**Kick-off: desktop solar tracker kit**

Schools ask us for something that shows why solar panels follow the sun. We will make a desktop solar tracker: a small panel that turns by itself, side to side and up and down, to face a lamp. Pupils build it, load a program and move the lamp about. Plan for 1,000 kits a year.

**What it must do**
- Follow a lamp through at least 160° side to side, and from 15° to 80° above the horizontal.
- Once settled on a lamp 1 m away, give at least 95% of the output of a perfectly aimed panel.
- Deliver at least 0.8 W at a nominal 6 V in full sun, with a connection for a meter's bare leads.
- Stay upright on a desk lid sloping 10°, in any pose.

**What it must fit**
- Cupboard shelf: no taller than 190 mm in any pose. Desk space for the base: 150 × 100 mm.
- Mass: 350 g at most, without the plug-in supply, for cheap posting.
- The controller module that schools already use: 18 × 45 mm, two rows of 15 pins at 2.54 mm pitch, rows 15.24 mm apart, mini USB.
- The schools' 12 V, 1 A supplies, with a 5.5 × 2.1 mm plug.

**Use**
Dry classrooms only. A pupil should assemble it within two hours with keys, a small screwdriver, a spanner and side cutters, without soldering.

**Cost**
Aim for €45 a kit ex works, with all tooling written off over the first year.

**Who makes it**
We have a workshop for short runs in wood, plastics and light metal, with packing benches. Our regular suppliers do moulding, vacuum forming, printing, turning, casting, sheet metal, coating and circuit assembly, and we buy from the usual catalogues.

**Design reasoning**

**Where the height goes**

The brief asks for two axes, a panel of about a watt and a controller on a 150 × 100 mm patch of desk, all under 190 mm. The first question is whether the moving frame stands above the electronics or beside them.

I draw it beside them. The base is 120 × 80 mm, with a 54 mm wide expansion board on the left and the pan axis 28.5 mm right of the middle. The stack up to the tilt axis is feet 2, base 8, lower plate 2, standoffs 12, upper plate 2, pan drive to the top of its horn 15, and 28 mm up the yoke: 69 mm. The highest corner of the head lies 90.5 mm above that axis and 35 mm ahead of it, a radius of 97 mm. The worst pose is therefore 166 mm tall.

Stacking would save desk space, but the controller's programming pins stand 36 mm above the desk. The pan drive's underside is now at 7.5 mm, so it would have to rise by at least 28 mm, giving 194 mm. Stacking loses. Beside the board, the drive can even hang through the lower plate and 2.5 mm into an opening in the base, which keeps the standoffs at 12 mm.

**Turning and holding the head**

For drives I compare hobby servos with small geared steppers. A pair of such steppers weighs about 40 g more, leaving about 20 g of the mass limit for drivers, reference switches and bigger brackets. A 13 g metal-gear servo knows its own position, turns 180° and stalls at 0.18 N m. I take two.

The pan servo hangs from the upper plate. Its cross horn is screwed under a U-shaped yoke. The tilt servo lies between the yoke's cheeks, with its horn screwed to one of them, so the shaft stands still and the case swings with the panel. A 6 mm nylon sleeve turns in the other cheek and takes side load off the shaft. Four screws on a 7.5 mm radius hold each horn, and at stall each carries 0.18 / (4 × 0.0075) = 6 N.

The tilt axis could pass through the panel's middle, which would lighten the servo's work. At the same axis height, though, the panel's lower corners would pass within about 1 mm of the programming pins, and the yoke would have to grow. I put the axis 22.5 mm below the middle, so those corners stay about 59 mm above the desk. The price is a head that wants to fall back. Panel 34 g × 22.5 mm, carrier 35 g × 33 mm, load board 12 g × 48 mm and sensing head 25 g × 73 mm come to about 4.3 g·m, or 0.042 N m with the panel level. That is under a quarter of stall, so a powered servo should hold it. Without current the head may sink, and it needs a safe place to land.

The cheeks therefore have rear arms, on which the carrier's wings lie when the panel is level. They meet 16 to 20 mm behind the axis, so a stalled servo presses with 0.18 / 0.018 = 10 N. At the other end a toe on the tilt bracket meets a tongue on the yoke's floor, 8° short of upright.

**Letting the light steer**

Four photoresistors sit one to a quadrant between two crossed walls. When the lamp is off to one side, a wall shades the far pair, and the program steps toward the brighter side. Hunting for the panel's best output would need no light sensors, but the panel would have to keep wandering off the lamp to learn where it is, and pupils could not see why it moves.

The walls reach 15 mm (flat) and 20 mm (upright) ahead of the sensors. The sensitive tracks begin 2.2 mm and 2.9 mm from the wall faces, so shadow reaches them at atan(2.2/15) and atan(2.9/20), both about 8°. I add a 1° step, and on the vertical axis 3° because the sensors sit 51 mm above the panel's middle and the lamp is 1 m away. The output is then cos 12° × cos 9°, about 97%, if all four sensors read alike. Photoresistors don't, so the program must balance them in even light, and the error that remains has to be added to this sum. Longer walls would sharpen the aim but add height and weight at the end of the lever.

**Power**

Two stalled servos draw 1.6 A at 5 V, or 8 W. A linear regulator would take that same 1.6 A from a supply rated at 1 A. A step-down converter on the expansion board needs roughly 10 W at 12 V, which fits. The converter, the circuit's small parts and the jack for the supply's plug are not drawn; they belong to the board's own layout. The controller plugs into two 15-way socket strips, and every sensor and servo lead has a three-way plug, so nobody solders.

The panel is a stock 115 × 70 mm epoxy one, 6 V and 1 W, bought with its leads on. They run to a screw terminal on a load board behind the carrier. Two cable ties on each lead keep pull off the solder joint and hold the wire clear of the stop arms.

**What 1,000 kits can pay for**

Three moulds at €5,000 each would put €15 on every first-year kit, a third of the cost aim. So every frame piece is cut from flat stock and, where needed, bent.

The plates, yoke, bracket, carrier and shades are 2 mm aluminium 5052, laser cut, with 2 mm inside bend radii. They weigh about 84 g. The same in 2 mm steel would add some 160 g and break the mass limit. Steel of 1 mm would pass, but an M2 thread would have two and a half turns instead of five, and the steel would need a coating.

The base is routed from 8 mm black acrylic, which insulates under the boards and gives the stand's M3 screws 6 mm of thread, two diameters. The boards are ordinary glass-epoxy laminate, etched and assembled outside. Screws, nuts, spacers, standoffs, feet and ties come from catalogues. We press five clinch nuts into the bracket and carrier, mostly where the panel hides the front.

**Building it**

The feet go under the base. The standoffs go on the lower plate, then that plate on the base, the upper plate and the pan servo. The expansion board and controller follow. Both servos are driven to their middles before their horns go on. The yoke takes its horn and is pressed on the pan servo; the tilt servo, already in its bracket, drops between the cheeks and gets its pivot and horn screws.

The head is built on the bench. Four M2 × 18 screws hold the upper sensor boards, and their ends carry the lower ones. The head is then screwed to the bracket from behind. Open cable ties, foam tape and panel come next, and the plugs last. The pivot screw, the horns' central screws and the two screws between bracket and carrier get threadlocker.

**Check against the brief**

- Side to side, 160°: met, 180°. The horn goes on in 4.3° steps, so the middle may be 2° out.
- 15° to 80° above the horizontal: met, 8° to 90°.
- 95% of output: about 97% by calculation with equal sensors, not yet shown with their spread; to be tested with a lamp.
- 0.8 W at 6 V: the panel is rated at 1 W; to be tested at the terminal in full sun. The terminal takes bare leads, clamped in beside the panel's own.
- 10° slope: in the worst pose I estimate the centre of mass 47 mm up and 14 mm inside the feet's centres, which tips at about 17°; to be tested.
- Height 190 mm: met, 166 mm. Base 150 × 100 mm: met, 120 × 80 mm.
- Mass 350 g: met, 290 g, to which the converter and jack add a few grams.
- Controller module: met by the socket strips. 12 V, 1 A supply: about 10 W calculated; to be tested with both servos stalled. The converter and a 5.5 × 2.1 mm jack must still be laid out on the board.
- Two hours without soldering: no soldering is needed, and the brief's tools serve, given spanner ends of 4 and 5.5 mm and cross and slotted screwdriver tips; the time is to be tested with pupils.
- €45: not costed. Flat-cut pieces, stock parts and the absence of moulds serve it, but suppliers' prices and our packing time must be added up before release.

Some weak spots stay open. The head may sink on to a stop when the power goes, since I fit no counterweight or friction washer. Pan has no thrust bearing, and the tilt pivot is a plain sleeve with 0.3 mm of play. The threads in the acrylic will wear if a class rebuilds the kit often; we must ask the schools how often that is, or fit brass inserts in the base. The sensor ribbon hangs in an untied loop, which has to be tried for snags through both travels. Sudden pan moves may twist the light base on the desk, so the program should ramp them, to about 100°/s at first. Nothing is sealed, so the tracker stays indoors.

design.py (build123d, millimetres) builds the pieces and their assembly, and ends with product, the parts list, where each made piece names the folder of its shop programs. Its other words: bodies: what moves as one, the first standing still; joins: how the copies of a body hold; joints: a tree, each at 0 in the pose drawn; holds_by: the pair that keeps a setting, or hand, or load; stops: copies that meet at the end of a range; cables: drawn only; order: each copy with the way it comes from, and how far; show: about six seconds of the product at work; in_place: wound, tied or threaded where it sits; yearly: how many are made in a year; spec: the ratings, loads, sizes and flows of such a product. Part 1 of 2:

FILE: design.py
"""Desktop dual-axis solar tracker: a panel and four light sensors on a servo pan-tilt frame."""
from math import acos, atan2, degrees, hypot

from build123d import *


PAN, TILT = 46, 15.5
SHEET, BEND_R = 2, 2  # all aluminium plates; inside radius of their bends
M2, M3 = 2, 3
M2_CLEAR, M3_CLEAR = 2.2, 3.2  # ISO 273 fine, in boards and bought parts
M2_LOOSE, M3_LOOSE = 2.4, 3.4  # ISO 273 medium, in the plates
PLAY = 0.3  # in slots and bores of the plates
NUT_AF, NUT_H = 5.5, 2.4  # ISO 4032 M3
CLINCH_SHANK, CLINCH_HOLE = 4.2, 4.25  # self-clinching nuts M3, whose standard hole is 4.22 to 4.30
TAPPING_D, TAPPING_L, TAPPING_CLEAR = 1.5, 5, 1.7  # screws that cut their thread in the horns' own holes
PCB = 1.6
PITCH, PIN, PIN_HOLE = 2.54, 0.64, 1.0  # standard 2.54 mm headers
PIN_OUT, PIN_TAIL, PIN_GRIP = 6, 3, 0.6
PLUG_L, SOCKET_H, WIRE = 12, 8.5, 1.1
UP = (Align.CENTER, Align.CENTER, Align.MIN)
DOWN = (Align.CENTER, Align.CENTER, Align.MAX)

# Micro servo of the MG90S pattern, 32.5 tall: ears' underside on z = 0, output on the z axis, lead at +x
SERVO_L, SERVO_W, SERVO_UP, SERVO_DOWN, SERVO_MID = 22.8, 12.4, 6.8, 18.5, -5.3
EARS_L, EAR_T, EAR_PITCH = 32.3, 2.5, 27.8
COLLAR_D, COLLAR_TOP = 11.6, 10.8
SPLINE_D, SPLINE_TEETH, SPLINE_TOP, SPLINE_THREAD = 4.8, 21, 14, 4
LEAD_EXIT = (SERVO_MID + SERVO_L / 2, 0, 5.5 - SERVO_DOWN)
SERVO_WINDOW = (SERVO_L + 0.5, SERVO_W + 0.5)
EAR_HOLES = [(SERVO_MID + s * EAR_PITCH / 2, 0) for s in (-1, 1)]
HUB_D, HORN_T, HORN_TOP, HORN_HOLE_R, HORN_ROOT = 7.2, 1.5, 15, 7.5, 5.3
HORN_REACH, HORN_TIP, HORN_HOLE = 11.5, 4, 1  # cross horns
HORN_SCREW_ROOM = 5
HORN_HOLES = [(HORN_HOLE_R, 0), (0, HORN_HOLE_R), (-HORN_HOLE_R, 0), (0, -HORN_HOLE_R)]

# Base
BASE_L, BASE_W, BASE_T, BASE_R = 120, 80, 8, 3
CORNER_INSET, CORNER_HOLE = 5, M3_LOOSE
CORNER_HOLES = [(sx * (BASE_L / 2 - CORNER_INSET), sy * (BASE_W / 2 - CORNER_INSET)) for sx in (-1, 1) for sy in (-1, 1)]
RUBBER_D, RUBBER_H, RUBBER_X = 8, 2, 48  # stick-on feet beside the corner holes
RUBBER_FEET = [(sx * RUBBER_X, sy * (BASE_W / 2 - CORNER_INSET)) for sx in (-1, 1) for sy in (-1, 1)]
WINDOW_AT, WINDOW, WINDOW_R = (-24.5, -3.5), (37, 59), 6
HEAD_SLOT_X, HEAD_SLOT, SLOT_R = 3.5, (13, 61), 2.5  # room for the standoffs' screw heads
SERVO_SLOT_X, SERVO_SLOT = -1, (39, 20)

# Pan stand, about the pan axis; the far edges and screws mirror the near ones
PAN_X = 28.5
STANDOFF_L, STANDOFF_AF = 12, 5.5
LOWER_EDGE = [(-23.5, 22.5), (-22, 24.5), (-10, 24.5), (-7.5, 27), (17.5, 27), (19, 23), (23.5, 21.5), (23.5, 11), (21.5, 8.5)]
LOWER_WINDOW_X, LOWER_WINDOW = 3.5, (29, 19)
UPPER_EDGE = [(-22, 11), (-11.5, 11), (-1.5, 20.5), (10.5, 20.5), (12.5, 19), (28, 17)]
UPPER_R = 3
LEAD_NOTCH, SERVO_SHIFT = (1.5, 5), 4.5  # the servo goes in off centre, its lead through a notch beside the screw hole
FOOT_HOLES = [(x, s * y) for x, y in ((-18.5, 19.5), (14.5, 21.5)) for s in (-1, 1)]
STANDOFFS = [(x, s * y) for x, y in ((-16.5, 6.5), (5.5, 15)) for s in (-1, 1)]
SPARE_HOLE = (17, -11.5)
UPPER_Z = BASE_T + SHEET + STANDOFF_L

# Yoke
YOKE_W, CHEEK_W, AXIS_H = 48, 22, 28  # the width leaves room for servos up to 35.5 tall
TONGUE_W, TONGUE_REACH = 12, 16.5
STOP_REACH, STOP_H = 22, 5  # the cheeks' rear arms, on which the carrier's wings come to lie
LEAD_WINDOW_X, LEAD_WINDOW = 13.5, (5, 9)  # a servo plug passes through
CHEEK_X = YOKE_W / 2 - SHEET
SPACER_D, PIVOT_L, PIVOT_GAP = 6, 6, 3  # the pivot is a sleeve on a screw

# Carrier: x across the panel, y up it, z toward the light; origin on its face, behind the panel's middle
PANEL_L, PANEL_W, PANEL_T = 115, 70, 2.5  # stock 6 V epoxy panel
CELLS, CELL_PITCH, CELL_H, STRIPE, FINGERS = 12, 9.2, 29.5, 3.6, 6
PANEL_PADS = [(s * 45, -14) for s in (-1, 1)]
TAPE, TAPE_AT = (12, 36, 3), (50.5, 13)  # two foam pads hold the panel
LIP_W, LIP_REACH = 31, 6.5
WING_LOW, WING_TOP, WING_R, SHOULDER_Y = -6.5, 32.5, 3, 37
NECK_W, DECK_Y, FLANGE_REACH = 37, 51, 11.5  # DECK_Y: the middle of the flat shade
NECK_WINDOW_X, NECK_WINDOW_W, NECK_WINDOW_Y = 9, 9, 37.5
NECK_SCREW_Y, SCREW_ROW = 42, 7  # the row of screws in the flange lies behind the face
CARRIER_EDGE = [(LIP_W / 2, -40), (LIP_W / 2, WING_LOW), (PANEL_L / 2, WING_LOW), (PANEL_L / 2, WING_TOP), (37, WING_TOP),
                (35, SHOULDER_Y), (24, SHOULDER_Y), (NECK_W / 2, 42), (NECK_W / 2, DECK_Y)]

# Two cable ties hold each of the panel's wires on the carrier's back: above its pad, and where it passes the stop arm, out of its reach
TIE_W, TIE_T, TIE_HEAD = 2.5, 1, (5, 4.7, 3.6)
TIE_WEB, TIE_SLOT = 2, (2, TIE_W + 1)
PAD_TIE, ARM_TIE = (40, -1.5), (CHEEK_X + SHEET / 2, 10)
TIES = [Location((s * x, y), s * angle) for s in (-1, 1) for (x, y), angle in ((PAD_TIE, 0), (ARM_TIE, 90))]  # the wire runs along y of each

# Tilt bracket, in the carrier's frame
AXIS_Y, AXIS_Z, TOE_Y, TOE_W = -22.5, -13, -50, 8
EAR_X = CHEEK_X - HORN_TOP
PIVOT_X = PIVOT_GAP - CHEEK_X
FINGER_REACH, FINGER_EDGE, LUG_W = 4, 3, 11
WEB_X, WEB_TOP = (EAR_X + PIVOT_X) / 2, 12
WEB_HOLES = [(WEB_X, y) for y in (-8, 7)]  # above the servo, where a key reaches the screws from behind
TOE = (AXIS_Y - TOE_Y, -2 * SHEET - AXIS_Z)
TILT_MIN = degrees(acos((AXIS_H - SHEET) / hypot(*TOE)) - atan2(TOE[1], TOE[0]))  # the toe meets the yoke's floor
TILT_MAX = 90  # the carrier lies level on the cheeks' arms

# Shades, measured from the carrier's face
FLAT_W, FLAT_FRONT, FLAT_REAR, CLIP = 38, 20, 25.5, 3
FLAT_WINDOW, FLAT_WINDOW_Y = (9, 9), 18
UPRIGHT_FRONT, UPRIGHT_REAR, UPRIGHT_TOP, UPRIGHT_LOW = 25, 12, 17, -14.5
LAP_AT = 2
NUT_SLOT = (NUT_H + PLAY, 5.7)  # between the flats and the corners of the nut, so that it cannot turn
SHADE_SCREW_L, NUT_SEAT = 12, 9  # from under the screw's head

# Sensor boards: origin between their screws, y to the rear
SENSOR_W, SENSOR_FRONT, SENSOR_L, SENSOR_X = 15, 4, 18.5, 11
SENSOR_HOLES = [(s * 4.75, 0) for s in (-1, 1)]
SENSOR_EYELETS = [(s * 6.2, -2.7) for s in (-1, 1)]  # spare holes in the front corners
SENSOR_SCREWS_X = [s * SENSOR_X + x for s in (-1, 1) for x, _ in SENSOR_HOLES]  # tapped in the flange: they hold the upper boards, and their ends are studs for the lower
SENSOR_LIFT, SENSOR_SPACER_D = 5, 5
SENSOR_PINS = [(k * PITCH, 11.3) for k in (-1, 0, 1)]
SENSOR_PIN_H, SENSOR_PLUG_Y = 4.8, 12.6
EYE_PADS = [(s * PITCH / 2, 3.5) for s in (-1, 1)]
EYE_D, EYE_T, EYE_LEAD, EYE_HOLE = 5.1, 2, 0.45, 0.8
EYE_IN, EYE_Y, EYE_DROP, EYE_RISE = 6, -10, 2.5, 1.5  # the leads are bent into the corner of the shades: a shadow reaches the track from about 8 degrees off

# Load board, behind the carrier
LOAD_L, LOAD_W, LOAD_Y, LOAD_LIFT = 71, 22, 26, 2
LOAD_LOWER, LOAD_UPPER = ([(s * 32, y) for s in (-1, 1)] for y in (-7.5, 7.5))  # the lower nuts lie behind the panel, and are clinched
LOAD_HOLES = LOAD_LOWER + LOAD_UPPER
CARRIER_CLINCHES = WEB_HOLES + [(x, LOAD_Y + y) for x, y in LOAD_LOWER]
TERMINAL_Y, TERMINAL_PITCH, TERMINAL_FRONT, TERMINAL_BACK, TERMINAL_H = 5, 5, 4, 3.6, 10  # standard three-pole screw terminal
TERMINAL_POLES = [(k * TERMINAL_PITCH, 0) for k in (-1, 0, 1)]
TERMINAL_PIN, TERMINAL_TAIL, TERMINAL_HOLE = 1, 3.8, 1.3
CAGE, CAGE_Z, TERMINAL_SCREW = (3.8, 4.8, 5.2), 1.2, 3.6
PIN_WINDOW = (15, 5)  # in the carrier, 2 clear of the terminal's live pins all round

# Expansion board, about its own middle line; y as on the base
BOARD_X, BOARD_LIFT = -26, 3
BOARD_EDGE = [(-27, -28.5), (27, -28.5), (27, 32), (24.5, 32), (22, 36.5), (-12.5, 36.5), (-15, 32), (-24.5, 32), (-27, 29.5)]
BOARD_HOLES = [(-24, -24.5), (24, -24.5), (-9, 32.5), (18.5, 32.5)]
MODULE_AT, MODULE_W, MODULE_L, MODULE_ROWS, MODULE_PINS = (1.2, -4), 18, 45, 15.24, 15
SOCKETS = [(MODULE_AT[0] + s * MODULE_ROWS / 2, MODULE_AT[1]) for s in (-1, 1)]
DIGITAL_BLOCKS = [(-16.3, -18.8 + 14.3 * k) for k in range(4)]
ANALOG_X, ANALOG_Y = 16.7, 4.8
ANALOG_BLOCKS = [(ANALOG_X, ANALOG_Y + (1.5 + 4 * k) * PITCH) for k in range(2)]
BUS_STRIPS = [(x, 26.5) for x in (-3.5, 1.5, 6.5)]
SPARE_ROWS = [(-25.2, -7, 8), (-25.2, 17.5, 8), (24.5, 1.5, 6), (24.5, 19, 6)]  # x, y, holes
CAPACITOR_AT = (16, -6)
BOARD_Z = BASE_T + BOARD_LIFT
BASE_THREADS = [(PAN_X + x, y) for x, y in FOOT_HOLES] + [(BOARD_X + x, y) for x, y in BOARD_HOLES]
ISP_Y, CHIP_Y, RESET_Y, LAMP_Y, USB_Y = 19.5, -7, 4.5, 12, -19.5  # on the controller


def grid(at, columns, rows):
    """Pin places of a header, row by row from the front."""
    return [(at[0] + (i - (columns - 1) / 2) * PITCH, at[1] + (j - (rows - 1) / 2) * PITCH) for j in range(rows) for i in range(columns)]


BLOCK_PINS = [p for at in DIGITAL_BLOCKS + ANALOG_BLOCKS for p in grid(at, 3, 4)]
STRIP_PINS = [p for at in BUS_STRIPS for p in grid(at, 1, 4)]


def mirrored(half, sx, sy):
    return half + [(sx * x, sy * y) for x, y in reversed(half)]


def corners(sketch, test):
    return sketch.vertices().filter_by(test)


def bent_strip(*points):
    """Section of bent sheet, from the corners of its middle line."""
    with BuildSketch() as strip:
        with BuildLine():
            FilletPolyline(*points, radius=BEND_R + SHEET / 2)
        trace(line_width=SHEET)
    return strip.sketch.clean()


# ---- Made pieces

def make_base():
    with BuildPart() as base:
        with BuildSketch():
            RectangleRounded(BASE_L, BASE_W, BASE_R)
            with Locations(WINDOW_AT):
                RectangleRounded(*WINDOW, WINDOW_R, mode=Mode.SUBTRACT)
        extrude(amount=BASE_T)
        with BuildSketch() as opening:
            with Locations((PAN_X + HEAD_SLOT_X, 0)):
                Rectangle(*HEAD_SLOT)
            with Locations((PAN_X + SERVO_SLOT_X, 0)):
                Rectangle(*SERVO_SLOT)
            fillet(opening.vertices(), SLOT_R)
        extrude(amount=BASE_T, mode=Mode.SUBTRACT)
        with Locations(*CORNER_HOLES):
            Hole(CORNER_HOLE / 2)
        with Locations(*BASE_THREADS):
            Hole(M3 / 2)
    return base.part


def make_lower_plate():
    with BuildPart() as plate:
        with BuildSketch() as outline:
            Polygon(*mirrored(LOWER_EDGE, 1, -1)[::-1], align=None)
            fillet(outline.vertices(), 1)
            with Locations((LOWER_WINDOW_X, 0)):
                RectangleRounded(*LOWER_WINDOW, 1.5, mode=Mode.SUBTRACT)
        extrude(amount=SHEET)
        with Locations(*FOOT_HOLES, *STANDOFFS):
            Hole(M3_LOOSE / 2)
    return plate.part


def make_upper_plate():
    with BuildPart() as plate:
        with BuildSketch() as outline:
            Polygon(*mirrored(UPPER_EDGE, 1, -1)[::-1], align=None)
            ends = outline.vertices().group_by(Axis.X)
            fillet(ends[0] + ends[-1], UPPER_R)
            with Locations((-SERVO_MID, 0), (-SERVO_MID, SERVO_SHIFT)):
                Rectangle(*SERVO_WINDOW, mode=Mode.SUBTRACT)  # standard micro servo window
            with Locations((-SERVO_MID - SERVO_WINDOW[0] / 2, SERVO_SHIFT)):
                Rectangle(*LEAD_NOTCH, align=(Align.MAX, Align.CENTER), mode=Mode.SUBTRACT)
        extrude(amount=SHEET)
        with Locations(*STANDOFFS, SPARE_HOLE):
            Hole(M3_LOOSE / 2)
        with Locations(*[(-x, y) for x, y in EAR_HOLES]):
            Hole(M2 / 2)
    return plate.part


def make_yoke():
    side, top, half = CHEEK_X + SHEET / 2, AXIS_H - AXIS_Z - SHEET, CHEEK_W / 2
    with BuildPart() as yoke:
        with BuildSketch(Plane.XZ):
            add(bent_strip((-side, top), (-side, SHEET / 2), (side, SHEET / 2), (side, top)))
        extrude(amount=STOP_REACH, both=True)
        with BuildSketch(Plane.YZ) as cheek:
            Polygon((-half, 0), (half, 0), (half, AXIS_H - half), (STOP_REACH, top - STOP_H), (STOP_REACH, top), (-half, top), align=None)
            fillet(corners(cheek, lambda v: v.X < 0 and v.Y > AXIS_H), half)
            fillet(corners(cheek, lambda v: v.X > half - 1 and v.Y > SHEET), 2)
        extrude(amount=YOKE_W, both=True, mode=Mode.INTERSECT)
        with BuildSketch():  # the front tongue stops the bracket's toe
            RectangleRounded(TONGUE_W, 2 * TONGUE_REACH, 2)
        extrude(amount=SHEET)
        with BuildSketch():
            with GridLocations(2 * LEAD_WINDOW_X, 0, 2, 1):
                RectangleRounded(*LEAD_WINDOW, 1.5)
        extrude(amount=SHEET, mode=Mode.SUBTRACT)
        with BuildSketch(Plane.XY, Plane((CHEEK_X, 0, AXIS_H), (0, 0, -1), (1, 0, 0))):  # seats of the pan horn and the tilt horn
            Circle(HORN_SCREW_ROOM / 2)
            with Locations(*HORN_HOLES):
                Circle(TAPPING_CLEAR / 2)
        extrude(amount=SHEET, mode=Mode.SUBTRACT)
        with BuildSketch(Plane((-CHEEK_X, 0, AXIS_H), (0, 0, -1), (-1, 0, 0))):
            Circle((SPACER_D + PLAY) / 2)
        extrude(amount=SHEET, mode=Mode.SUBTRACT)
    return yoke.part


def make_tilt_bracket():
    left, right, web = PIVOT_X + SHEET / 2, EAR_X - SHEET / 2, -1.5 * SHEET
    lug_root, finger_root = PIVOT_X + SHEET + BEND_R, EAR_X - SHEET - BEND_R
    servo_y, toe_x = AXIS_Y + SERVO_MID, finger_root - TOE_W
    with BuildPart() as bracket:
        with BuildSketch(Plane.XZ.offset(-servo_y)):  # two fingers carry the servo's ears
            add(bent_strip((finger_root - SHEET, web), (right, web), (right, AXIS_Z - FINGER_REACH)))
        extrude(amount=EAR_PITCH / 2 + FINGER_EDGE, both=True)
        with Locations((right, servo_y, 0)):
            Box(YOKE_W, SERVO_WINDOW[0], YOKE_W, mode=Mode.SUBTRACT)
        with BuildSketch(Plane.XZ.offset(-AXIS_Y)):  # the pivot lug
            add(bent_strip((WEB_X, web), (left, web), (left, AXIS_Z - LUG_W / 2)))
        extrude(amount=LUG_W / 2, both=True)
        fillet(bracket.edges().filter_by(Axis.X).filter_by(lambda e: e.center().Z < AXIS_Z), 2)
        with BuildSketch(Plane.XY.offset(-SHEET)) as web_face:
            Polygon((finger_root, TOE_Y), (finger_root, WEB_TOP), (lug_root, WEB_TOP), (lug_root, AXIS_Y - LUG_W), (toe_x, AXIS_Y - 2 * LUG_W), (toe_x, TOE_Y), align=None)
            fillet(web_face.vertices(), 1.5)
        extrude(amount=-SHEET)
        with Locations(*WEB_HOLES):
            Hole(M3_LOOSE / 2)
        with BuildSketch(Plane((0, AXIS_Y, AXIS_Z), (0, 1, 0), (1, 0, 0))):
            with Locations(*EAR_HOLES):
                Circle(M2 / 2)
        extrude(amount=YOKE_W, mode=Mode.SUBTRACT)
        with BuildSketch(Plane((0, AXIS_Y, AXIS_Z), (0, 1, 0), (-1, 0, 0))):
            Circle(CLINCH_HOLE / 2)
        extrude(amount=YOKE_W, mode=Mode.SUBTRACT)
    return bracket.part


def make_carrier():
    lip, flange, face = -(PANEL_W + SHEET) / 2, DECK_Y - SHEET, -SHEET / 2
    with BuildPart() as carrier:
        with BuildSketch(Plane.YZ):
            add(bent_strip((lip, LIP_REACH), (lip, face), (flange, face), (flange, -FLANGE_REACH)))
        extrude(amount=PANEL_L / 2, both=True)
        with BuildSketch() as outline:
            Polygon(*mirrored(CARRIER_EDGE, -1, 1), align=None)
            fillet(corners(outline, lambda v: abs(v.X) == PANEL_L / 2), WING_R)
            fillet(corners(outline, lambda v: lip < v.Y < flange and abs(v.X) < PANEL_L / 2 - WING_R - 1), 1.5)
        extrude(amount=FLANGE_REACH, both=True, mode=Mode.INTERSECT)
        with BuildSketch(Plane.XY.offset(-SHEET - BEND_R - 0.5)):  # the lower sensors' leads pass through these windows
            with Locations((-NECK_WINDOW_X, NECK_WINDOW_Y), (NECK_WINDOW_X, NECK_WINDOW_Y)):
                RectangleRounded(NECK_WINDOW_W, 20, 1.5, align=(Align.CENTER, Align.MIN))
            with Locations((0, LOAD_Y + TERMINAL_Y)):
                RectangleRounded(*PIN_WINDOW, 1.5)
            with Locations(*TIES), GridLocations(TIE_WEB + TIE_SLOT[0], 0, 2, 1):
                RectangleRounded(*TIE_SLOT, 0.5)
        extrude(amount=FLANGE_REACH, mode=Mode.SUBTRACT)
        with Locations((0, NECK_SCREW_Y), *[(x, LOAD_Y + y) for x, y in LOAD_UPPER]):
            Hole(M3_LOOSE / 2)
        with Locations(*CARRIER_CLINCHES):
            Hole(CLINCH_HOLE / 2)
        with BuildSketch(Plane((0, DECK_Y, 0), (1, 0, 0), (0, 1, 0))):
            add(deck_holes(M2))
        extrude(amount=-2 * SHEET, mode=Mode.SUBTRACT)
    return carrier.part


def deck_holes(sensor_hole):
    """The row of screws through the flat shade and the carrier's flange."""
    with BuildSketch() as holes:
        with Locations((0, SCREW_ROW)):
            Circle(M3_LOOSE / 2)
        with Locations(*[(x, SCREW_ROW) for x in SENSOR_SCREWS_X]):
            Circle(sensor_hole / 2)
    return holes.sketch


def make_flat_shade():
    with BuildPart() as shade:
        with BuildSketch() as outline:
            with Locations((0, -FLAT_FRONT)):
                Rectangle(FLAT_W, FLAT_FRONT + FLAT_REAR, align=(Align.CENTER, Align.MIN))
            chamfer(outline.vertices().group_by(Axis.Y)[0], CLIP)
            fillet(outline.vertices().group_by(Axis.Y)[-1], 1.5)
            with Locations((0, -LAP_AT)):
                Rectangle(SHEET + PLAY, FLAT_FRONT, align=(Align.CENTER, Align.MAX), mode=Mode.SUBTRACT)
            with Locations((-SENSOR_X, FLAT_WINDOW_Y), (SENSOR_X, FLAT_WINDOW_Y)):
                RectangleRounded(*FLAT_WINDOW, 1.5, mode=Mode.SUBTRACT)
            add(deck_holes(M2_LOOSE), mode=Mode.SUBTRACT)
        extrude(amount=SHEET / 2, both=True)
    return shade.part


def make_upright_shade():
    over = SHEET / 2  # its rear half stands on the flat shade
    with BuildPart() as shade:
        with BuildSketch() as outline:
            Polygon((0, UPRIGHT_LOW), (UPRIGHT_FRONT, UPRIGHT_LOW), (UPRIGHT_FRONT, UPRIGHT_TOP), (-UPRIGHT_REAR, UPRIGHT_TOP), (-UPRIGHT_REAR, over),
                    (LAP_AT + PLAY, over), (LAP_AT + PLAY, -over - PLAY), (0, -over - PLAY), align=None)
            chamfer(corners(outline, lambda v: v.X == UPRIGHT_FRONT or v.Y == UPRIGHT_TOP), CLIP)
            with Locations(Location((-SHEET, NECK_SCREW_Y - DECK_Y)), Location((-SCREW_ROW, -over - SHEET), 90)):  # T-slots for two screws and their nuts
                Rectangle(SHADE_SCREW_L + 1, M3_LOOSE, align=(Align.MIN, Align.CENTER), mode=Mode.SUBTRACT)
                with Locations((NUT_SEAT, 0)):
                    Rectangle(*NUT_SLOT, align=(Align.MIN, Align.CENTER), mode=Mode.SUBTRACT)
        extrude(amount=SHEET / 2, both=True)
    return shade.part


def make_expansion_board():
    rows = [p for at in SOCKETS for p in grid(at, 1, MODULE_PINS)] + [p for x, y, n in SPARE_ROWS for p in grid((x, y), 1, n)]
    with BuildPart() as board:
        with BuildSketch():
            Polygon(*BOARD_EDGE, align=None)
        extrude(amount=PCB)
        with Locations(*BOARD_HOLES):
            Hole(M3_CLEAR / 2)
        with Locations(*BLOCK_PINS, *STRIP_PINS, *rows):
            Hole(PIN_HOLE / 2)
    return board.part

def make_sensor_board():
    with BuildPart() as board:
        with Locations((0, SENSOR_L / 2 - SENSOR_FRONT)):
            Box(SENSOR_W, SENSOR_L, PCB, align=UP)
        for places, d in ((SENSOR_HOLES, M2_CLEAR), (SENSOR_PINS, PIN_HOLE), (EYE_PADS + SENSOR_EYELETS, EYE_HOLE)):
            with Locations(*places):
                Hole(d / 2)
    return board.part


def make_load_board():
    with BuildPart() as board:
        Box(LOAD_L, LOAD_W, PCB, align=UP)
        with Locations(*LOAD_HOLES):
            Hole(M3_CLEAR / 2)
        with Locations((0, TERMINAL_Y)), Locations(*TERMINAL_POLES):
            Hole(TERMINAL_HOLE / 2)
    return board.part


# ---- Bought units

def spline():
    with BuildSketch() as section:
        Polygon(*[Vector(SPLINE_D / 2 - 0.25 * (k % 2), 0).rotate(Axis.Z, 180 * k / SPLINE_TEETH) for k in range(2 * SPLINE_TEETH)], align=None)
    return section.sketch


def make_servo_case():
    with BuildPart() as case:
        with BuildSketch(Plane.XY.offset(-SERVO_DOWN)):
            with Locations((SERVO_MID, 0)):
                RectangleRounded(SERVO_L, SERVO_W, 0.6)
        extrude(amount=SERVO_DOWN + SERVO_UP)
        with BuildSketch(Plane.XY.offset(LEAD_EXIT[2]), Plane.XY.offset(3.6)):  # seams of the lid and the gear cover
            with Locations((SERVO_MID, 0)):
                Rectangle(SERVO_L + 1, SERVO_W + 1)
                Rectangle(SERVO_L - 0.5, SERVO_W - 0.5, mode=Mode.SUBTRACT)
        extrude(amount=0.25, mode=Mode.SUBTRACT)
        with BuildSketch():
            with Locations((SERVO_MID, 0)):
                RectangleRounded(EARS_L, SERVO_W, 1)
            with Locations(*EAR_HOLES):
                Circle(M2 / 2, mode=Mode.SUBTRACT)
        extrude(amount=EAR_T)
        with BuildSketch(Plane.XY.offset(SERVO_UP)):
            Circle(COLLAR_D / 2)
            with Locations((-6.6, 0)):
                Circle(2.8)
        extrude(amount=COLLAR_TOP - SERVO_UP)
        with Locations((0, 0, COLLAR_TOP)):
            Cylinder(SPLINE_D / 2 + 0.05, 2, align=DOWN, mode=Mode.SUBTRACT)
    return case.part


def make_servo_output():
    with BuildPart() as output:
        with Locations((0, 0, COLLAR_TOP - 2)):
            Cylinder(SPLINE_D / 2, 2.4, align=UP)
        with BuildSketch(Plane.XY.offset(SPLINE_TOP)):
            add(spline())
        extrude(amount=COLLAR_TOP - SPLINE_TOP)
        with Locations((0, 0, SPLINE_TOP)):
            Hole(M2 / 2, SPLINE_THREAD)
    return output.part


def make_horn():
    neck = HORN_REACH - HORN_TIP / 2
    with BuildPart() as horn:
        with BuildSketch(Plane.XY.offset(HORN_TOP)):
            with PolarLocations(0, 4):
                Polygon((0, -HORN_ROOT / 2), (neck, -HORN_TIP / 2), (neck, HORN_TIP / 2), (0, HORN_ROOT / 2), align=None)
            with PolarLocations(neck, 4):
                Circle(HORN_TIP / 2)
            with Locations(*HORN_HOLES):
                Circle(HORN_HOLE / 2, mode=Mode.SUBTRACT)
        extrude(amount=-HORN_T)
        with Locations((0, 0, COLLAR_TOP + 0.5)):
            Cylinder(HUB_D / 2, HORN_TOP - COLLAR_TOP - 0.5, align=UP)
        with BuildSketch(Plane.XY.offset(SPLINE_TOP)):
            add(spline())
        extrude(amount=COLLAR_TOP - SPLINE_TOP, mode=Mode.SUBTRACT)
        Hole(M2_CLEAR / 2)
    return horn.part


def cell_faces():
    with BuildSketch() as cells:
        with GridLocations(CELL_PITCH, CELL_H + STRIPE, CELLS, 2):
            Rectangle(CELL_PITCH - 0.3, CELL_H)
    return cells.sketch


def make_solar_panel():
    with BuildPart() as panel:
        with BuildSketch():
            RectangleRounded(PANEL_L, PANEL_W, 1)
        extrude(amount=PANEL_T)
        fillet(panel.edges().group_by(Axis.Z)[-1], 0.8)
        with BuildSketch(Plane.XY.offset(PANEL_T)):
            add(cell_faces())
        extrude(amount=-0.3, mode=Mode.SUBTRACT)
        with Locations(*PANEL_PADS):
            Cylinder(2.5, 0.1, align=UP, mode=Mode.SUBTRACT)
    return panel.part


def make_solar_cells():
    with BuildPart() as cells:
        with BuildSketch(Plane.XY.offset(PANEL_T - 0.3)):
            add(cell_faces())
        extrude(amount=0.25)
    return cells.part


def make_cell_conductors():
    with BuildPart() as conductors:
        with Locations((0, 0, PANEL_T)), GridLocations(CELL_PITCH / FINGERS, CELL_H + STRIPE, CELLS * FINGERS, 2):
            Box(0.1, CELL_H, 0.05, align=DOWN)
        with Locations(*PANEL_PADS):
            Cylinder(2.5, 0.1, align=UP)
    return conductors.part


def make_foam_tape():
    with BuildPart() as tape:
        Box(*TAPE, align=UP)
    return tape.part


def make_cable_tie():
    """Drawn tight round a wire and the web between two slots, with its tail cut off."""
    with BuildPart() as tie:
        with BuildSketch(Plane.XZ):
            with Locations((0, -(SHEET + WIRE) / 2)):
                RectangleRounded(TIE_WEB + 2 * TIE_T, SHEET + WIRE + 2 * TIE_T, TIE_T)
                Rectangle(TIE_WEB, SHEET + WIRE, mode=Mode.SUBTRACT)
        extrude(amount=TIE_W / 2, both=True)
        with BuildSketch(Plane.XY.offset(-SHEET - WIRE)):
            with Locations((-(TIE_WEB + TIE_T) / 2, 0)):
                RectangleRounded(*TIE_HEAD[:2], 1)
                Rectangle(2 * TIE_T, TIE_W + 2 * PLAY, mode=Mode.SUBTRACT)  # the head's slot, and the tail in it
                Rectangle(TIE_T, TIE_W)
        extrude(amount=-TIE_HEAD[2])
    return tie.part


def make_rubber_foot():
    with BuildPart() as foot:
        Cone(RUBBER_D / 2 - 0.65, RUBBER_D / 2, RUBBER_H, align=DOWN)
    return foot.part


def make_terminal_block():
    front, back, waist = -TERMINAL_FRONT, TERMINAL_BACK, CAGE_Z + CAGE[2]
    with BuildPart() as block:
        with BuildSketch(Plane.YZ):
            Polygon((front, 0), (back, 0), (back, waist), (back - 0.4, TERMINAL_H), (front + 1.4, TERMINAL_H), (front, waist), align=None)
        extrude(amount=1.5 * TERMINAL_PITCH, both=True)
        with Locations(*TERMINAL_POLES):
            Hole(TERMINAL_PIN / 2)
            with Locations((0, 0, CAGE_Z), (0, front, CAGE_Z)):  # the clamp's room, open to the wire
                Box(*CAGE, align=UP, mode=Mode.SUBTRACT)
            with Locations((0, 0, waist)):
                Cylinder(CAGE[0] / 2, TERMINAL_H, align=UP, mode=Mode.SUBTRACT)
    return block.part


def make_terminal_clamp():
    with BuildPart() as clamp:
        with Locations((0, 0, CAGE_Z)):
            Box(*CAGE, align=UP)
            Cylinder(TERMINAL_PIN / 2, CAGE_Z + TERMINAL_TAIL, align=DOWN)
            with Locations((0, 0, 0.8)):  # the wire's way in
                Box(2.4, CAGE[1], 3.2, align=UP, mode=Mode.SUBTRACT)
        with Locations((0, 0, CAGE_Z + CAGE[2])):  # the slotted screw
            Cylinder(TERMINAL_SCREW / 2, 1.8, align=UP)
            with Locations((0, 0, 1)):
                Box(TERMINAL_SCREW, 0.6, 1, align=UP, mode=Mode.SUBTRACT)
    return clamp.part


def make_header_bar(columns, rows):
    with BuildPart() as bar:
        with BuildSketch() as beads:
            Rectangle(columns * PITCH, rows * PITCH)
            with GridLocations(columns * PITCH, PITCH, 2, rows + 1), Locations(Rot(0, 0, 45)):
                Rectangle(0.5, 0.5, mode=Mode.SUBTRACT)
            with GridLocations(PITCH, PITCH, columns, rows):
                Rectangle(PIN_GRIP, PIN, mode=Mode.SUBTRACT)
        extrude(amount=PITCH)
    return bar.part


def make_straight_pin():
    with BuildPart() as pin:
        with Locations((0, 0, -PIN_TAIL)):
            Box(PIN, PIN, PIN_TAIL + PITCH + PIN_OUT, align=UP)
    return pin.part


def make_angled_pin():
    with BuildPart() as pin:
        with BuildSketch(Plane.YZ):
            with BuildLine():
                FilletPolyline((0, -PIN_TAIL), (0, SENSOR_PIN_H), (SENSOR_PLUG_Y - SENSOR_PINS[0][1] + PIN_OUT, SENSOR_PIN_H), radius=0.8)
            trace(line_width=PIN)
        extrude(amount=PIN / 2, both=True)
    return pin.part


def make_socket_strip():
    with BuildPart() as strip:
        Box(PITCH, MODULE_PINS * PITCH + 0.4, SOCKET_H, align=UP)
        with GridLocations(0, PITCH, 1, MODULE_PINS):
            Box(PIN, 0.4, PIN_TAIL, align=DOWN)
            with Locations((0, 0, SOCKET_H)):
                Box(PIN_GRIP, PIN, PIN_OUT + 0.5, align=DOWN, mode=Mode.SUBTRACT)
    return strip.part


def make_capacitor():
    with BuildPart() as capacitor:
        Cylinder(3.15, 5.4, align=UP)
        fillet(capacitor.edges().sort_by(Axis.Z)[-1], 0.4)
        with BuildSketch() as foot:
            Rectangle(6.6, 6.6)
            chamfer(foot.vertices().group_by(Axis.Y)[0], 1.2)
        extrude(amount=0.8)
    return capacitor.part


def make_plug():
    with BuildPart() as plug:
        Box(3 * PITCH, PITCH - 0.04, PLUG_L, align=UP)
        with GridLocations(PITCH, 0, 3, 1):
            Box(PIN_GRIP, PIN, PIN_OUT + 0.5, align=UP, mode=Mode.SUBTRACT)
            with Locations((0, -PITCH / 2, 7.5)):  # latch windows
                Box(1.6, 0.8, 5, mode=Mode.SUBTRACT)
    return plug.part


def module_pin_places():
    return [p for s in (-1, 1) for p in grid((s * MODULE_ROWS / 2, 0), 1, MODULE_PINS)], grid((0, ISP_Y), 3, 2)


def make_controller_board():
    rows, isp = module_pin_places()
    with BuildPart() as board:
        Box(MODULE_W, MODULE_L, PCB, align=DOWN)
        with Locations(*rows, *isp):
            Box(PIN, PIN, PCB, align=DOWN, mode=Mode.SUBTRACT)
        with GridLocations(MODULE_ROWS, MODULE_L - 3.5, 2, 2):
            Hole(0.9)
    return board.part


def make_controller_bodies():
    rows, isp = module_pin_places()
    with BuildPart() as bodies:
        with Locations((0, 0, -PCB)), GridLocations(MODULE_ROWS, 0, 2, 1):
            Box(PITCH, MODULE_PINS * PITCH, PITCH, align=DOWN)
        with Locations((0, ISP_Y)):
            Box(3 * PITCH, 2 * PITCH, PITCH, align=UP)
        with Locations(*rows, *isp):
            Box(PIN, PIN, 10, mode=Mode.SUBTRACT)
        with Locations(Location((0, CHIP_Y), 45)):
            Box(7, 7, 1.2, align=UP)
    return bodies.part


def make_controller_metal():
    rows, isp = module_pin_places()
    with BuildPart() as metal:
        with Locations(*rows):
            Box(PIN, PIN, PCB + PITCH + PIN_OUT, align=DOWN)
            Cone(0.85, 0.35, 1.2, align=UP)
        with Locations(*isp), Locations((0, 0, -PCB)):
            Box(PIN, PIN, PCB + PITCH + PIN_OUT, align=UP)
        with Locations(Location((0, CHIP_Y), 45)), PolarLocations(4, 4), GridLocations(0, 0.8, 1, 8):  # the processor's legs
            Box(1, 0.35, 0.5, align=UP)
        with Locations((0, RESET_Y)):
            Box(6, 3.6, 1.8, align=UP)
            Box(3, 1.5, 2.5, align=UP)
        with Locations((0, LAMP_Y - 1.8)), GridLocations(2.3, 3.6, 4, 2):  # four lamps and their resistors
            Box(1.1, 2, 0.7, align=UP)
        with Locations(Location((-4.5, -1), 45)):  # resonator
            Box(3.2, 1.3, 0.9, align=UP)
    return metal.part


def make_usb_socket():
    with BuildPart() as socket:  # USB mini-B
        with BuildSketch(Plane.XZ.offset(-USB_Y)):
            Polygon(*mirrored([(3.2, 0), (3.2, 1.2), (3.85, 2), (3.85, 3.9)], -1, 1), align=None)
        extrude(amount=4.6, both=True)
        offset(amount=-0.35, openings=socket.faces().sort_by(Axis.Y)[0], kind=Kind.INTERSECTION)
        with Locations((0, USB_Y + 0.5, 2.4)):
            Box(5, 8, 1.2)
        with Locations((0, USB_Y)), GridLocations(8.4, 5.5, 2, 2):
            Box(2.2, 2, 0.3, align=UP)
        with BuildSketch(Plane.XY.offset(3.9)):  # two spring tongues are lanced in its top
            with Locations((0, USB_Y - 0.5)), GridLocations(4.2, 0, 2, 1):
                Rectangle(1.8, 5)
                with Locations((0, 0.3)):
                    Rectangle(1.2, 5, mode=Mode.SUBTRACT)
        extrude(amount=-0.5, mode=Mode.SUBTRACT)
    return socket.part


def make_photoresistor():
    with BuildPart() as eye:
        with BuildSketch(Plane.XZ):
            Circle(EYE_D / 2)
        extrude(amount=EYE_T)
        with BuildSketch(Plane.XZ.offset(EYE_T)):  # the winding track
            with GridLocations(0, 0.7, 1, 6):
                Rectangle(2.2, 0.25)
            with Locations(*[((-1) ** k, 0.7 * (k - 2)) for k in range(5)]):
                Rectangle(0.25, 0.95)
        extrude(amount=-0.1, mode=Mode.SUBTRACT)
    return eye.part


def make_eye_lead(side):
    x, y = side * EYE_IN, EYE_Y - EYE_PADS[0][1]
    with BuildPart() as leg:
        with BuildLine() as wire:
            FilletPolyline((0, 0, -PCB - 1), (0, 0, EYE_RISE), (0, -7.5, EYE_RISE), (x, y + 1, -EYE_DROP), (x, y, -EYE_DROP), radius=1)
        with BuildSketch(Plane(wire.line @ 0, z_dir=wire.line % 0)):
            Circle(EYE_LEAD / 2)
        sweep()
    return leg.part


def make_standoff():
    with BuildPart() as standoff:
        with BuildSketch():
            RegularPolygon(STANDOFF_AF / 2, 6, major_radius=False, rotation=30)
        extrude(amount=STANDOFF_L)
        Hole(M3 / 2)
    return standoff.part


def make_spacer(d, bore, length):
    with BuildPart() as spacer:
        Cylinder(d / 2, length, align=UP)
        chamfer(spacer.edges().filter_by(GeomType.CIRCLE), 0.2)
        Hole(bore / 2)
    return spacer.part


def make_socket_screw(length):
    head_d, head_h, edge, key = 5.5, 3, 0.3, 2.5
    with BuildPart() as screw:
        Cylinder(head_d / 2, head_h, align=UP)
        fillet(screw.edges().sort_by(Axis.Z)[-1], edge)
        Cylinder(M3 / 2, length, align=DOWN)
        with BuildSketch(Plane.XY.offset(head_h)):
            RegularPolygon(key / 2, 6, major_radius=False)
        extrude(amount=-0.55 * head_h, mode=Mode.SUBTRACT)
    return screw.part


def make_pan_screw(length):
    with BuildPart() as screw:
        Cylinder(2, 1.6, align=UP)
        fillet(screw.edges().sort_by(Axis.Z)[-1], 0.85)
        Cylinder(M2 / 2, length, align=DOWN)
        with Locations((0, 0, 1.6)), PolarLocations(0, 2, angular_range=180):
            Box(2.1, 0.5, 1, align=DOWN, mode=Mode.SUBTRACT)
    return screw.part


def make_tapping_screw():
    with BuildPart() as screw:
        Cylinder(1.4, 1.2, align=UP)
        fillet(screw.edges().sort_by(Axis.Z)[-1], 0.5)
        Cylinder(TAPPING_D / 2, TAPPING_L, align=DOWN)
        chamfer(screw.edges().sort_by(Axis.Z)[0], 0.6, 1.2, reference=screw.faces().sort_by(Axis.Z)[0])
        with Locations((0, 0, 1.2)), PolarLocations(0, 2, angular_range=180):
            Box(1.5, 0.4, 0.8, align=DOWN, mode=Mode.SUBTRACT)
    return screw.part


def make_nut(d, flats, height):
    with BuildPart() as nut:
        Cylinder(0.58 * flats, height, align=UP)
        chamfer(nut.edges().filter_by(GeomType.CIRCLE), 0.06 * flats)
        with BuildSketch():
            RegularPolygon(flats / 2, 6, major_radius=False)
        extrude(amount=height, mode=Mode.INTERSECT)
        Hole(d / 2)
    return nut.part


def make_clinch_nut():
    with BuildPart() as nut:
        Cylinder(3.15, 1.5, align=UP)
        Cylinder(CLINCH_SHANK / 2, 0.9, align=DOWN)
        Hole(M3 / 2)
    return nut.part


# ---- Places

FLIP = Rot(0, 180, 0)
base = Pos(0, 0, RUBBER_H)  # on its underside
stand = base * Pos(PAN_X, 0, 0)
pan_servo = stand * Location((0, 0, UPPER_Z + SHEET), 180)
pan_output = stand * Location((0, 0, UPPER_Z + SHEET), PAN)
yoke = pan_output * Pos(0, 0, HORN_TOP)
tilt_output = yoke * Location(Plane((EAR_X, 0, AXIS_H), (0, 0, -1), (1, 0, 0)))
head = yoke * Location((0, 0, AXIS_H), (90 - TILT, 0, 0)) * Pos(0, -AXIS_Y, -AXIS_Z)
tilt_servo = head * Location(Plane((EAR_X, AXIS_Y, AXIS_Z), (0, 1, 0), (1, 0, 0)))
pivot = head * Location((PIVOT_X, AXIS_Y, AXIS_Z), (0, -90, 0))
clinch_nuts = [pivot * Pos(0, 0, -SHEET) * FLIP, *[head * Pos(*p) for p in CARRIER_CLINCHES]]
panel = head * Pos(0, 0, TAPE[2])
ties = [head * at for at in TIES]
deck = head * Location((0, DECK_Y, 0), (-90, 0, 0))
shade_screws = [head * Pos(0, NECK_SCREW_Y, -SHEET) * FLIP, deck * Pos(0, SCREW_ROW, -1.5 * SHEET) * FLIP]
sensors = [deck * turn * Pos(s * SENSOR_X, SCREW_ROW, SHEET / 2 + SENSOR_LIFT + PCB) for turn in (Rot(), FLIP) for s in (-1, 1)]  # on their top faces
sensor_plugs = [at * Location((0, SENSOR_PLUG_Y, SENSOR_PIN_H), (-90, 0, 0)) for at in sensors]
sensor_screws = [at * Pos(*p) for at in sensors[:2] for p in SENSOR_HOLES]
load = head * Pos(0, LOAD_Y, -SHEET - LOAD_LIFT) * FLIP
terminal = load * Pos(0, TERMINAL_Y, PCB)
board = base * Pos(BOARD_X, 0, BOARD_Z + PCB)  # on its top face
controller = board * Pos(*MODULE_AT, SOCKET_H + PITCH + PCB)
board_plugs = [board * Pos(ANALOG_X, ANALOG_Y + k * PITCH, PITCH) for k in range(6)]  # four sensors, then two servos

if __name__ == "__main__":
    m3 = {length: make_socket_screw(length) for length in (6, 8, 10, 12)}
    m2 = {length: make_pan_screw(length) for length in (4, 5, 18)}
    horn, tapping_screw, rubber_foot, terminal_clamp = make_horn(), make_tapping_screw(), make_rubber_foot(), make_terminal_clamp()
    m3_nut, m2_nut, clinch_nut = make_nut(M3, NUT_AF, NUT_H), make_nut(M2, 4, 1.6), make_clinch_nut()
    spacers = {length: make_spacer(SPACER_D, M3_CLEAR, length) for length in (BOARD_LIFT, LOAD_LIFT, PIVOT_L)}
    upper_spacer, lower_spacer = (make_spacer(SENSOR_SPACER_D, 2.7, length) for length in (SENSOR_LIFT, SENSOR_LIFT - SHEET))
    servo_case, servo_output, standoff, tape, plug = make_servo_case(), make_servo_output(), make_standoff(), make_foam_tape(), make_plug()
    sensor_board, eye, right_lead, left_lead = make_sensor_board(), make_photoresistor(), make_eye_lead(1), make_eye_lead(-1)
    angled_bar, block_bar, strip_bar = make_header_bar(1, 3), make_header_bar(3, 4), make_header_bar(1, 4)
    angled_pin, straight_pin, socket_strip, cable_tie = make_angled_pin(), make_straight_pin(), make_socket_strip(), make_cable_tie()
    assembly = Compound(children=[
        base * make_base(),  # Base-1
        *[base * Pos(*p) * rubber_foot for p in RUBBER_FEET],  # Rubber foot
        stand * Pos(0, 0, BASE_T) * make_lower_plate(),  # Lower plate-1
        *[stand * Pos(*p, BASE_T + SHEET) * m3[8] for p in FOOT_HOLES],  # Foot screw
        *[stand * Pos(*p, BASE_T + SHEET) * standoff for p in STANDOFFS],  # Standoff
        *[stand * Pos(*p, BASE_T) * FLIP * m3[6] for p in STANDOFFS],  # Standoff screw
        stand * Pos(0, 0, UPPER_Z) * make_upper_plate(),  # Upper plate-1
        *[stand * Pos(*p, UPPER_Z + SHEET) * m3[6] for p in STANDOFFS],  # Standoff screw
        *[at * servo_case for at in (pan_servo, tilt_servo)],  # Servo case
        *[at * servo_output for at in (pan_output, tilt_output)],  # Servo output
        *[at * Pos(*p, EAR_T) * m2[5] for at in (pan_servo, tilt_servo) for p in EAR_HOLES],  # Ear screw
        pan_output * horn,  # Pan horn-1
        tilt_output * horn,  # Tilt horn-1
        *[at * Pos(0, 0, HORN_TOP) * m2[4] for at in (pan_output, tilt_output)],  # Horn screw
        yoke * make_yoke(),  # Yoke-1
        *[at * Pos(*p, HORN_TOP + SHEET) * tapping_screw for at in (pan_output, tilt_output) for p in HORN_HOLES],  # Yoke screw
        head * make_tilt_bracket(),  # Tilt bracket-1
        pivot * spacers[PIVOT_L],  # Pivot sleeve-1
        pivot * Pos(0, 0, PIVOT_L) * m3[10],  # Pivot screw-1
        *[at * clinch_nut for at in clinch_nuts],  # Clinch nut
        head * make_carrier(),  # Carrier-1
        *[head * Pos(*p, -2 * SHEET) * FLIP * m3[6] for p in WEB_HOLES],  # Carrier screw
        *[head * Pos(s * TAPE_AT[0], TAPE_AT[1]) * tape for s in (-1, 1)],  # Foam tape
        *[at * cable_tie for at in ties],  # Cable tie
        panel * make_solar_panel(),  # Solar panel-1
        panel * make_solar_cells(),  # Solar cells-1
        panel * make_cell_conductors(),  # Cell conductors-1
        deck * make_flat_shade(),  # Flat shade-1
        head * Location((0, DECK_Y, 0), (0, -90, 0)) * make_upright_shade(),  # Upright shade-1
        *[at * m3[SHADE_SCREW_L] for at in shade_screws],  # Shade screw
        *[at * Pos(0, 0, -NUT_SEAT - NUT_H) * m3_nut for at in shade_screws],  # Shade nut
        *[at * Pos(0, 0, -PCB) * sensor_board for at in sensors],  # Sensor board
        *[at * Pos(s * EYE_IN, EYE_Y, -EYE_DROP) * eye for at, s in zip(sensors, (1, -1, 1, -1))],
        *[at * Pos(*p) * right_lead for at in sensors[::2] for p in EYE_PADS],  # Lead bent right
        *[at * Pos(*p) * left_lead for at in sensors[1::2] for p in EYE_PADS],  # Lead bent left
        *[at * Location(SENSOR_PINS[1], 90) * angled_bar for at in sensors],  # Sensor header
        *[at * Pos(*p) * angled_pin for at in sensors for p in SENSOR_PINS],  # Sensor header pin
        *[at * Pos(*p, -PCB - SENSOR_LIFT) * upper_spacer for at in sensors[:2] for p in SENSOR_HOLES],  # Upper spacer

        *[at * Pos(*p, SHEET - PCB - SENSOR_LIFT) * lower_spacer for at in sensors[2:] for p in SENSOR_HOLES],  # Lower spacer
        *[at * m2[18] for at in sensor_screws],  # Sensor screw
        *[at * Pos(*p) * m2_nut for at in sensors[2:] for p in SENSOR_HOLES],  # Sensor nut
        load * make_load_board(),  # Load board-1
        terminal * make_terminal_block(),  # Terminal block-1
        *[terminal * Pos(*p) * terminal_clamp for p in TERMINAL_POLES],  # Terminal clamp
        *[load * Pos(*p, -LOAD_LIFT) * spacers[LOAD_LIFT] for p in LOAD_HOLES],  # Load spacer
        *[load * Pos(*p, PCB) * m3[8] for p in LOAD_HOLES],  # Load screw
        *[load * Pos(*p, -LOAD_LIFT - SHEET - NUT_H) * m3_nut for p in LOAD_UPPER],  # Load nut
        board * Pos(0, 0, -PCB) * make_expansion_board(),  # Expansion board-1
        *[board * Pos(*p, -PCB - BOARD_LIFT) * spacers[BOARD_LIFT] for p in BOARD_HOLES],  # Board spacer
        *[board * Pos(*p) * m3[12] for p in BOARD_HOLES],  # Board screw
        *[board * Pos(*p) * block_bar for p in DIGITAL_BLOCKS + ANALOG_BLOCKS],  # Header block
        *[board * Pos(*p) * straight_pin for p in BLOCK_PINS],  # Header block pin
        *[board * Pos(*p) * strip_bar for p in BUS_STRIPS],  # Header strip
        *[board * Pos(*p) * straight_pin for p in STRIP_PINS],  # Header strip pin
        *[board * Pos(*p) * socket_strip for p in SOCKETS],  # Socket strip
        board * Pos(*CAPACITOR_AT) * make_capacitor(),  # Capacitor-1
        controller * make_controller_board(),  # Controller board-1
        controller * make_controller_bodies(),  # Controller bodies-1
        controller * make_controller_metal(),  # Controller metal-1
        controller * make_usb_socket(),  # USB socket-1
        *[at * plug for at in sensor_plugs + board_plugs],  # Plug
    ])


# ---- Product

def copies(name, first, last=None):
    return [f"{name}-{k}" for k in range(first, (last or first) + 1)]


def batch(name, k, size):
    return copies(name, size * (k - 1) + 1, size * k)


def point(at, *local):
    return [round(c, 3) for c in (at * Pos(*local)).position]


def way(at, *local):
    return [round(c, 5) for c in (at * Pos(*local)).position - at.position]


def made(folder, material="aluminium 5052-H32", finish="aluminium"):
    return {"folder": folder, "material": material, "finish": finish}


def unit(name, material, finish, grams, **more):
    return {"bought": name, "material": material, "finish": finish, "grams": grams, **more}


def screw(name):
    return {"bought": name, "finish": "blackened steel"}


def spacer(thread, length, outside):
    return unit(f"round spacer M{thread} x {length}, bore {thread + 0.2}, outside {outside}, nylon", "pa6", "black plastic", round(0.022 * length, 2))


def lead(colours, *stations):
    """Wires side by side. A station is a body, its frame, a point, the way on, and the step from wire to wire."""
    return [{"d": WIRE, "finish": f"{colour} plastic",
             "through": [[body, point(at, *Vector(p) + Vector(step) * (k - (len(colours) - 1) / 2)), way(at, *on)] for body, at, p, on, step in stations]}
            for k, colour in enumerate(colours)]


def into_plug(k, step=PITCH):
    return "frame", board_plugs[k], (0, 0, PLUG_L), (0, 0, -1), (step, 0, 0)


def put(names, at=Location(), side=(0, 0, 1), travel=20):
    return {"put": names, "from": way(at, *side), "travel": travel}


BROWN, RED, ORANGE = "#7a4a38", "#d8352a", "#f08428"
FLAT, SIDEWAYS, EDGEWISE = (WIRE, 0, 0), (0, WIRE, 0), (0, 0, WIRE)
RIBBON = [(3, [BROWN, RED, ORANGE], (-17, 19, 139)), (0, ["#ecd23a", "#1fa878", "#2848c8"], (-15, 22, 137)),
          (1, ["#7a58c8", "#9aa0a8", "#e4ecf0"], (-13, 25, 134)), (2, ["#181818", BROWN, RED], (-10, 27, 128))]  # sensor, colours, top of the loop
RIBBON_RUN = [("panel", (-24.5, 21, 118), (0, 0, -1), FLAT),  # it hangs free, with slack for both travels
              ("panel", (-19, 21, 86), (0.25, 0, -1), (1, 0.2, 0.3)),
              ("yoke", (14, 31, 57), (1, 0.2, -0.3), SIDEWAYS),
              ("frame", (46, 30, 43), (0, 0, -1), SIDEWAYS),
              ("frame", (24, 27, 34), (-1, -0.1, 0.2), SIDEWAYS),
              ("frame", (-1, 12, 43), (-0.8, -0.6, 0), (-0.6, 0.9, 0))]
cables = []
for k, (sensor, colours, crest) in enumerate(RIBBON):
    step = PITCH if sensor < 2 else -PITCH
    cables += lead(colours,
                   ("panel", sensor_plugs[sensor], (0, 0, PLUG_L), (0, 0, 1), (step, 0, 0)),
                   ("panel", base, crest, (-1, 0, -0.2), (0.4, 0.7, -0.7)),
                   *[(body, base, Vector(p) + Vector(across) * 3 * k, on, across) for body, p, on, across in RIBBON_RUN],
                   into_plug(sensor, step))
cables += lead([BROWN, RED, ORANGE],  # the pan servo's spare length lies in the window of the base
               ("frame", pan_servo, LEAD_EXIT, (1, 0, 0), SIDEWAYS),
               ("frame", base, (4, 0, 10.7), (-1, 0, -0.25), (0, -WIRE, 0)),
               ("frame", base, (-7, -1, 9.3), (-1, -0.3, -0.1), (0.3, -WIRE, 0)),
               ("frame", base, (-12, -14, 6), (-0.1, -1, -0.1), EDGEWISE),
               ("frame", base, (-25, -30, 6), (-1, 0, 0), EDGEWISE),
               ("frame", base, (-39, -10, 5), (0, 1, 0), EDGEWISE),
               ("frame", base, (-2, 13, 8.8), (1, 0, 0), SIDEWAYS),
               ("frame", base, (5, 15, 30), (0, 0, 1), SIDEWAYS),
               into_plug(4))
cables += lead([BROWN, RED, ORANGE],  # the tilt servo's lead is guided by a window in the yoke's floor
               ("panel", tilt_servo, LEAD_EXIT, (1, 0, 0), SIDEWAYS),
               ("yoke", yoke, (-11, 16, AXIS_H - 2), (0, -0.2, -1), FLAT),
               ("yoke", yoke, (-LEAD_WINDOW_X, 0, SHEET / 2), (0, -0.4, -1), FLAT),
               ("frame", base, (17, -16, 25), (0.2, 0, -1), FLAT),
               ("frame", base, (9, -12, 13), (-1, 0, 0), EDGEWISE),
               ("frame", base, (3, 4, 14), (0, 1, 0.2), EDGEWISE),
               ("frame", base, (14, 33, 16), (0.3, 1, 0.3), EDGEWISE),
               ("frame", base, (8, 39, 24), (-1, -0.3, 0.3), EDGEWISE),
               ("frame", base, (-3, 24, 33), (-0.5, -0.7, 0.3), (-0.9, 0.6, 0)),
               into_plug(5))
for s, colour, pad, pole, held in zip((-1, 1), (RED, "#181818"), PANEL_PADS, (TERMINAL_PITCH, 0), (ties[:2], ties[2:])):
    cables += lead([colour],  # from the panel to the load board's terminal, drawn taut between its two ties
                   ("panel", panel, (*pad, 0), (0, 0, -1), FLAT),
                   ("panel", head, (s * (PAD_TIE[0] + 1), WING_LOW - 2, -SHEET - WIRE), (-s * 0.4, 1, 0), FLAT),
                   *[("panel", tie, (0, y, -SHEET - WIRE / 2), (0, 1, 0), FLAT) for tie in held for y in (-TIE_W, TIE_W)],
                   ("panel", load, (-s * 12, -LOAD_W / 2, PCB + 2 * WIRE), (s, 1, 0.2), FLAT),
                   ("panel", terminal, (pole, 0, CAGE_Z + 1.4), (0, 1, 0), FLAT))


SERVO = "metal-gear micro servo 13 g, 32.5 tall, 5 V 0.8 A, 0.18 N m, 180 deg"
HORN, TERMINAL = "cross horn for a micro servo, 21 teeth", "blue screw terminal for a board, 3 poles, 5 mm pitch, 10 A"
SOLAR = "small solar panel 6 V 1 W, 115 x 70 x 2.5, epoxy"
MODULE = "controller module 5 V, 18 x 45, 2 x 15 pins, mini USB"
EYE = "photoresistor 5 mm, 20 kilohm at 10 lux"
ANGLED = "pin header 1x3, 2.54 mm pitch, angled over its bar"
BLOCK, STRIP = "yellow pin header block, 3 rows of 4, 2.54 mm pitch", "yellow pin header strip, 4 ways, 2.54 mm pitch"
SENSOR_HEADERS, BOARD_HEADERS = ({f"{bar}-{k}": batch(f"{bar} pin", k, pins) for bar, count, pins in kinds for k in range(1, count + 1)}
                                 for kinds in ([("Sensor header", 4, 3)], [("Header block", 6, 12), ("Header strip", 3, 4)]))
PANEL_COPIES = ["Solar panel-1", "Solar cells-1", "Cell conductors-1"]
TERMINAL_COPIES = ["Terminal block-1", *copies("Terminal clamp", 1, 3)]
EYE_LEADS = [batch(f"Lead bent {side}", k, 2) for k in (1, 2) for side in ("right", "left")]
PLUGGED = [*SENSOR_HEADERS.values(), *[batch("Header block pin", 4 * len(DIGITAL_BLOCKS) + k, 3) for k in range(1, 7)]]

product = {
    "name": "Dual-axis solar tracker",
    "yearly": 1000,
    "pieces": {
        "Base": made("base", "acrylic", "black plastic"),
        "Lower plate": made("lower_plate"),
        "Upper plate": made("upper_plate"),
        "Yoke": made("yoke"),
        "Tilt bracket": made("tilt_bracket"),
        "Carrier": made("carrier"),
        "Flat shade": made("flat_shade"),
        "Upright shade": made("upright_shade"),
        "Expansion board": made("expansion_board", "FR4", "blue"),
        "Sensor board": made("sensor_board", "FR4", "black"),
        "Load board": made("load_board", "FR4", "blue"),
        "Servo case": unit(SERVO, "pa6, glass-filled", "#2a282a plastic", 12.7),
        "Servo output": unit(SERVO, "brass", "brass", 0.7, threads=[{"male": False, "d": M2, "pitch": 0.4, "from": [0, 0, SPLINE_TOP], "to": [0, 0, SPLINE_TOP - SPLINE_THREAD]}]),
        "Pan horn": unit(HORN, "pom", "black plastic", 0.6),
        "Tilt horn": unit(HORN, "pom", "black plastic", 0.6),
        "Solar panel": unit(SOLAR, "fibreglass and epoxy", "black plastic", 30),
        "Solar cells": unit(SOLAR, "silicon", "#1b1838 plastic", 3.8),
        "Cell conductors": unit(SOLAR, "tinned copper", "tinned", 0.2),
        "Foam tape": unit("double-sided foam tape pad 12 x 36 x 3", "foam", "black foam", 0.2),
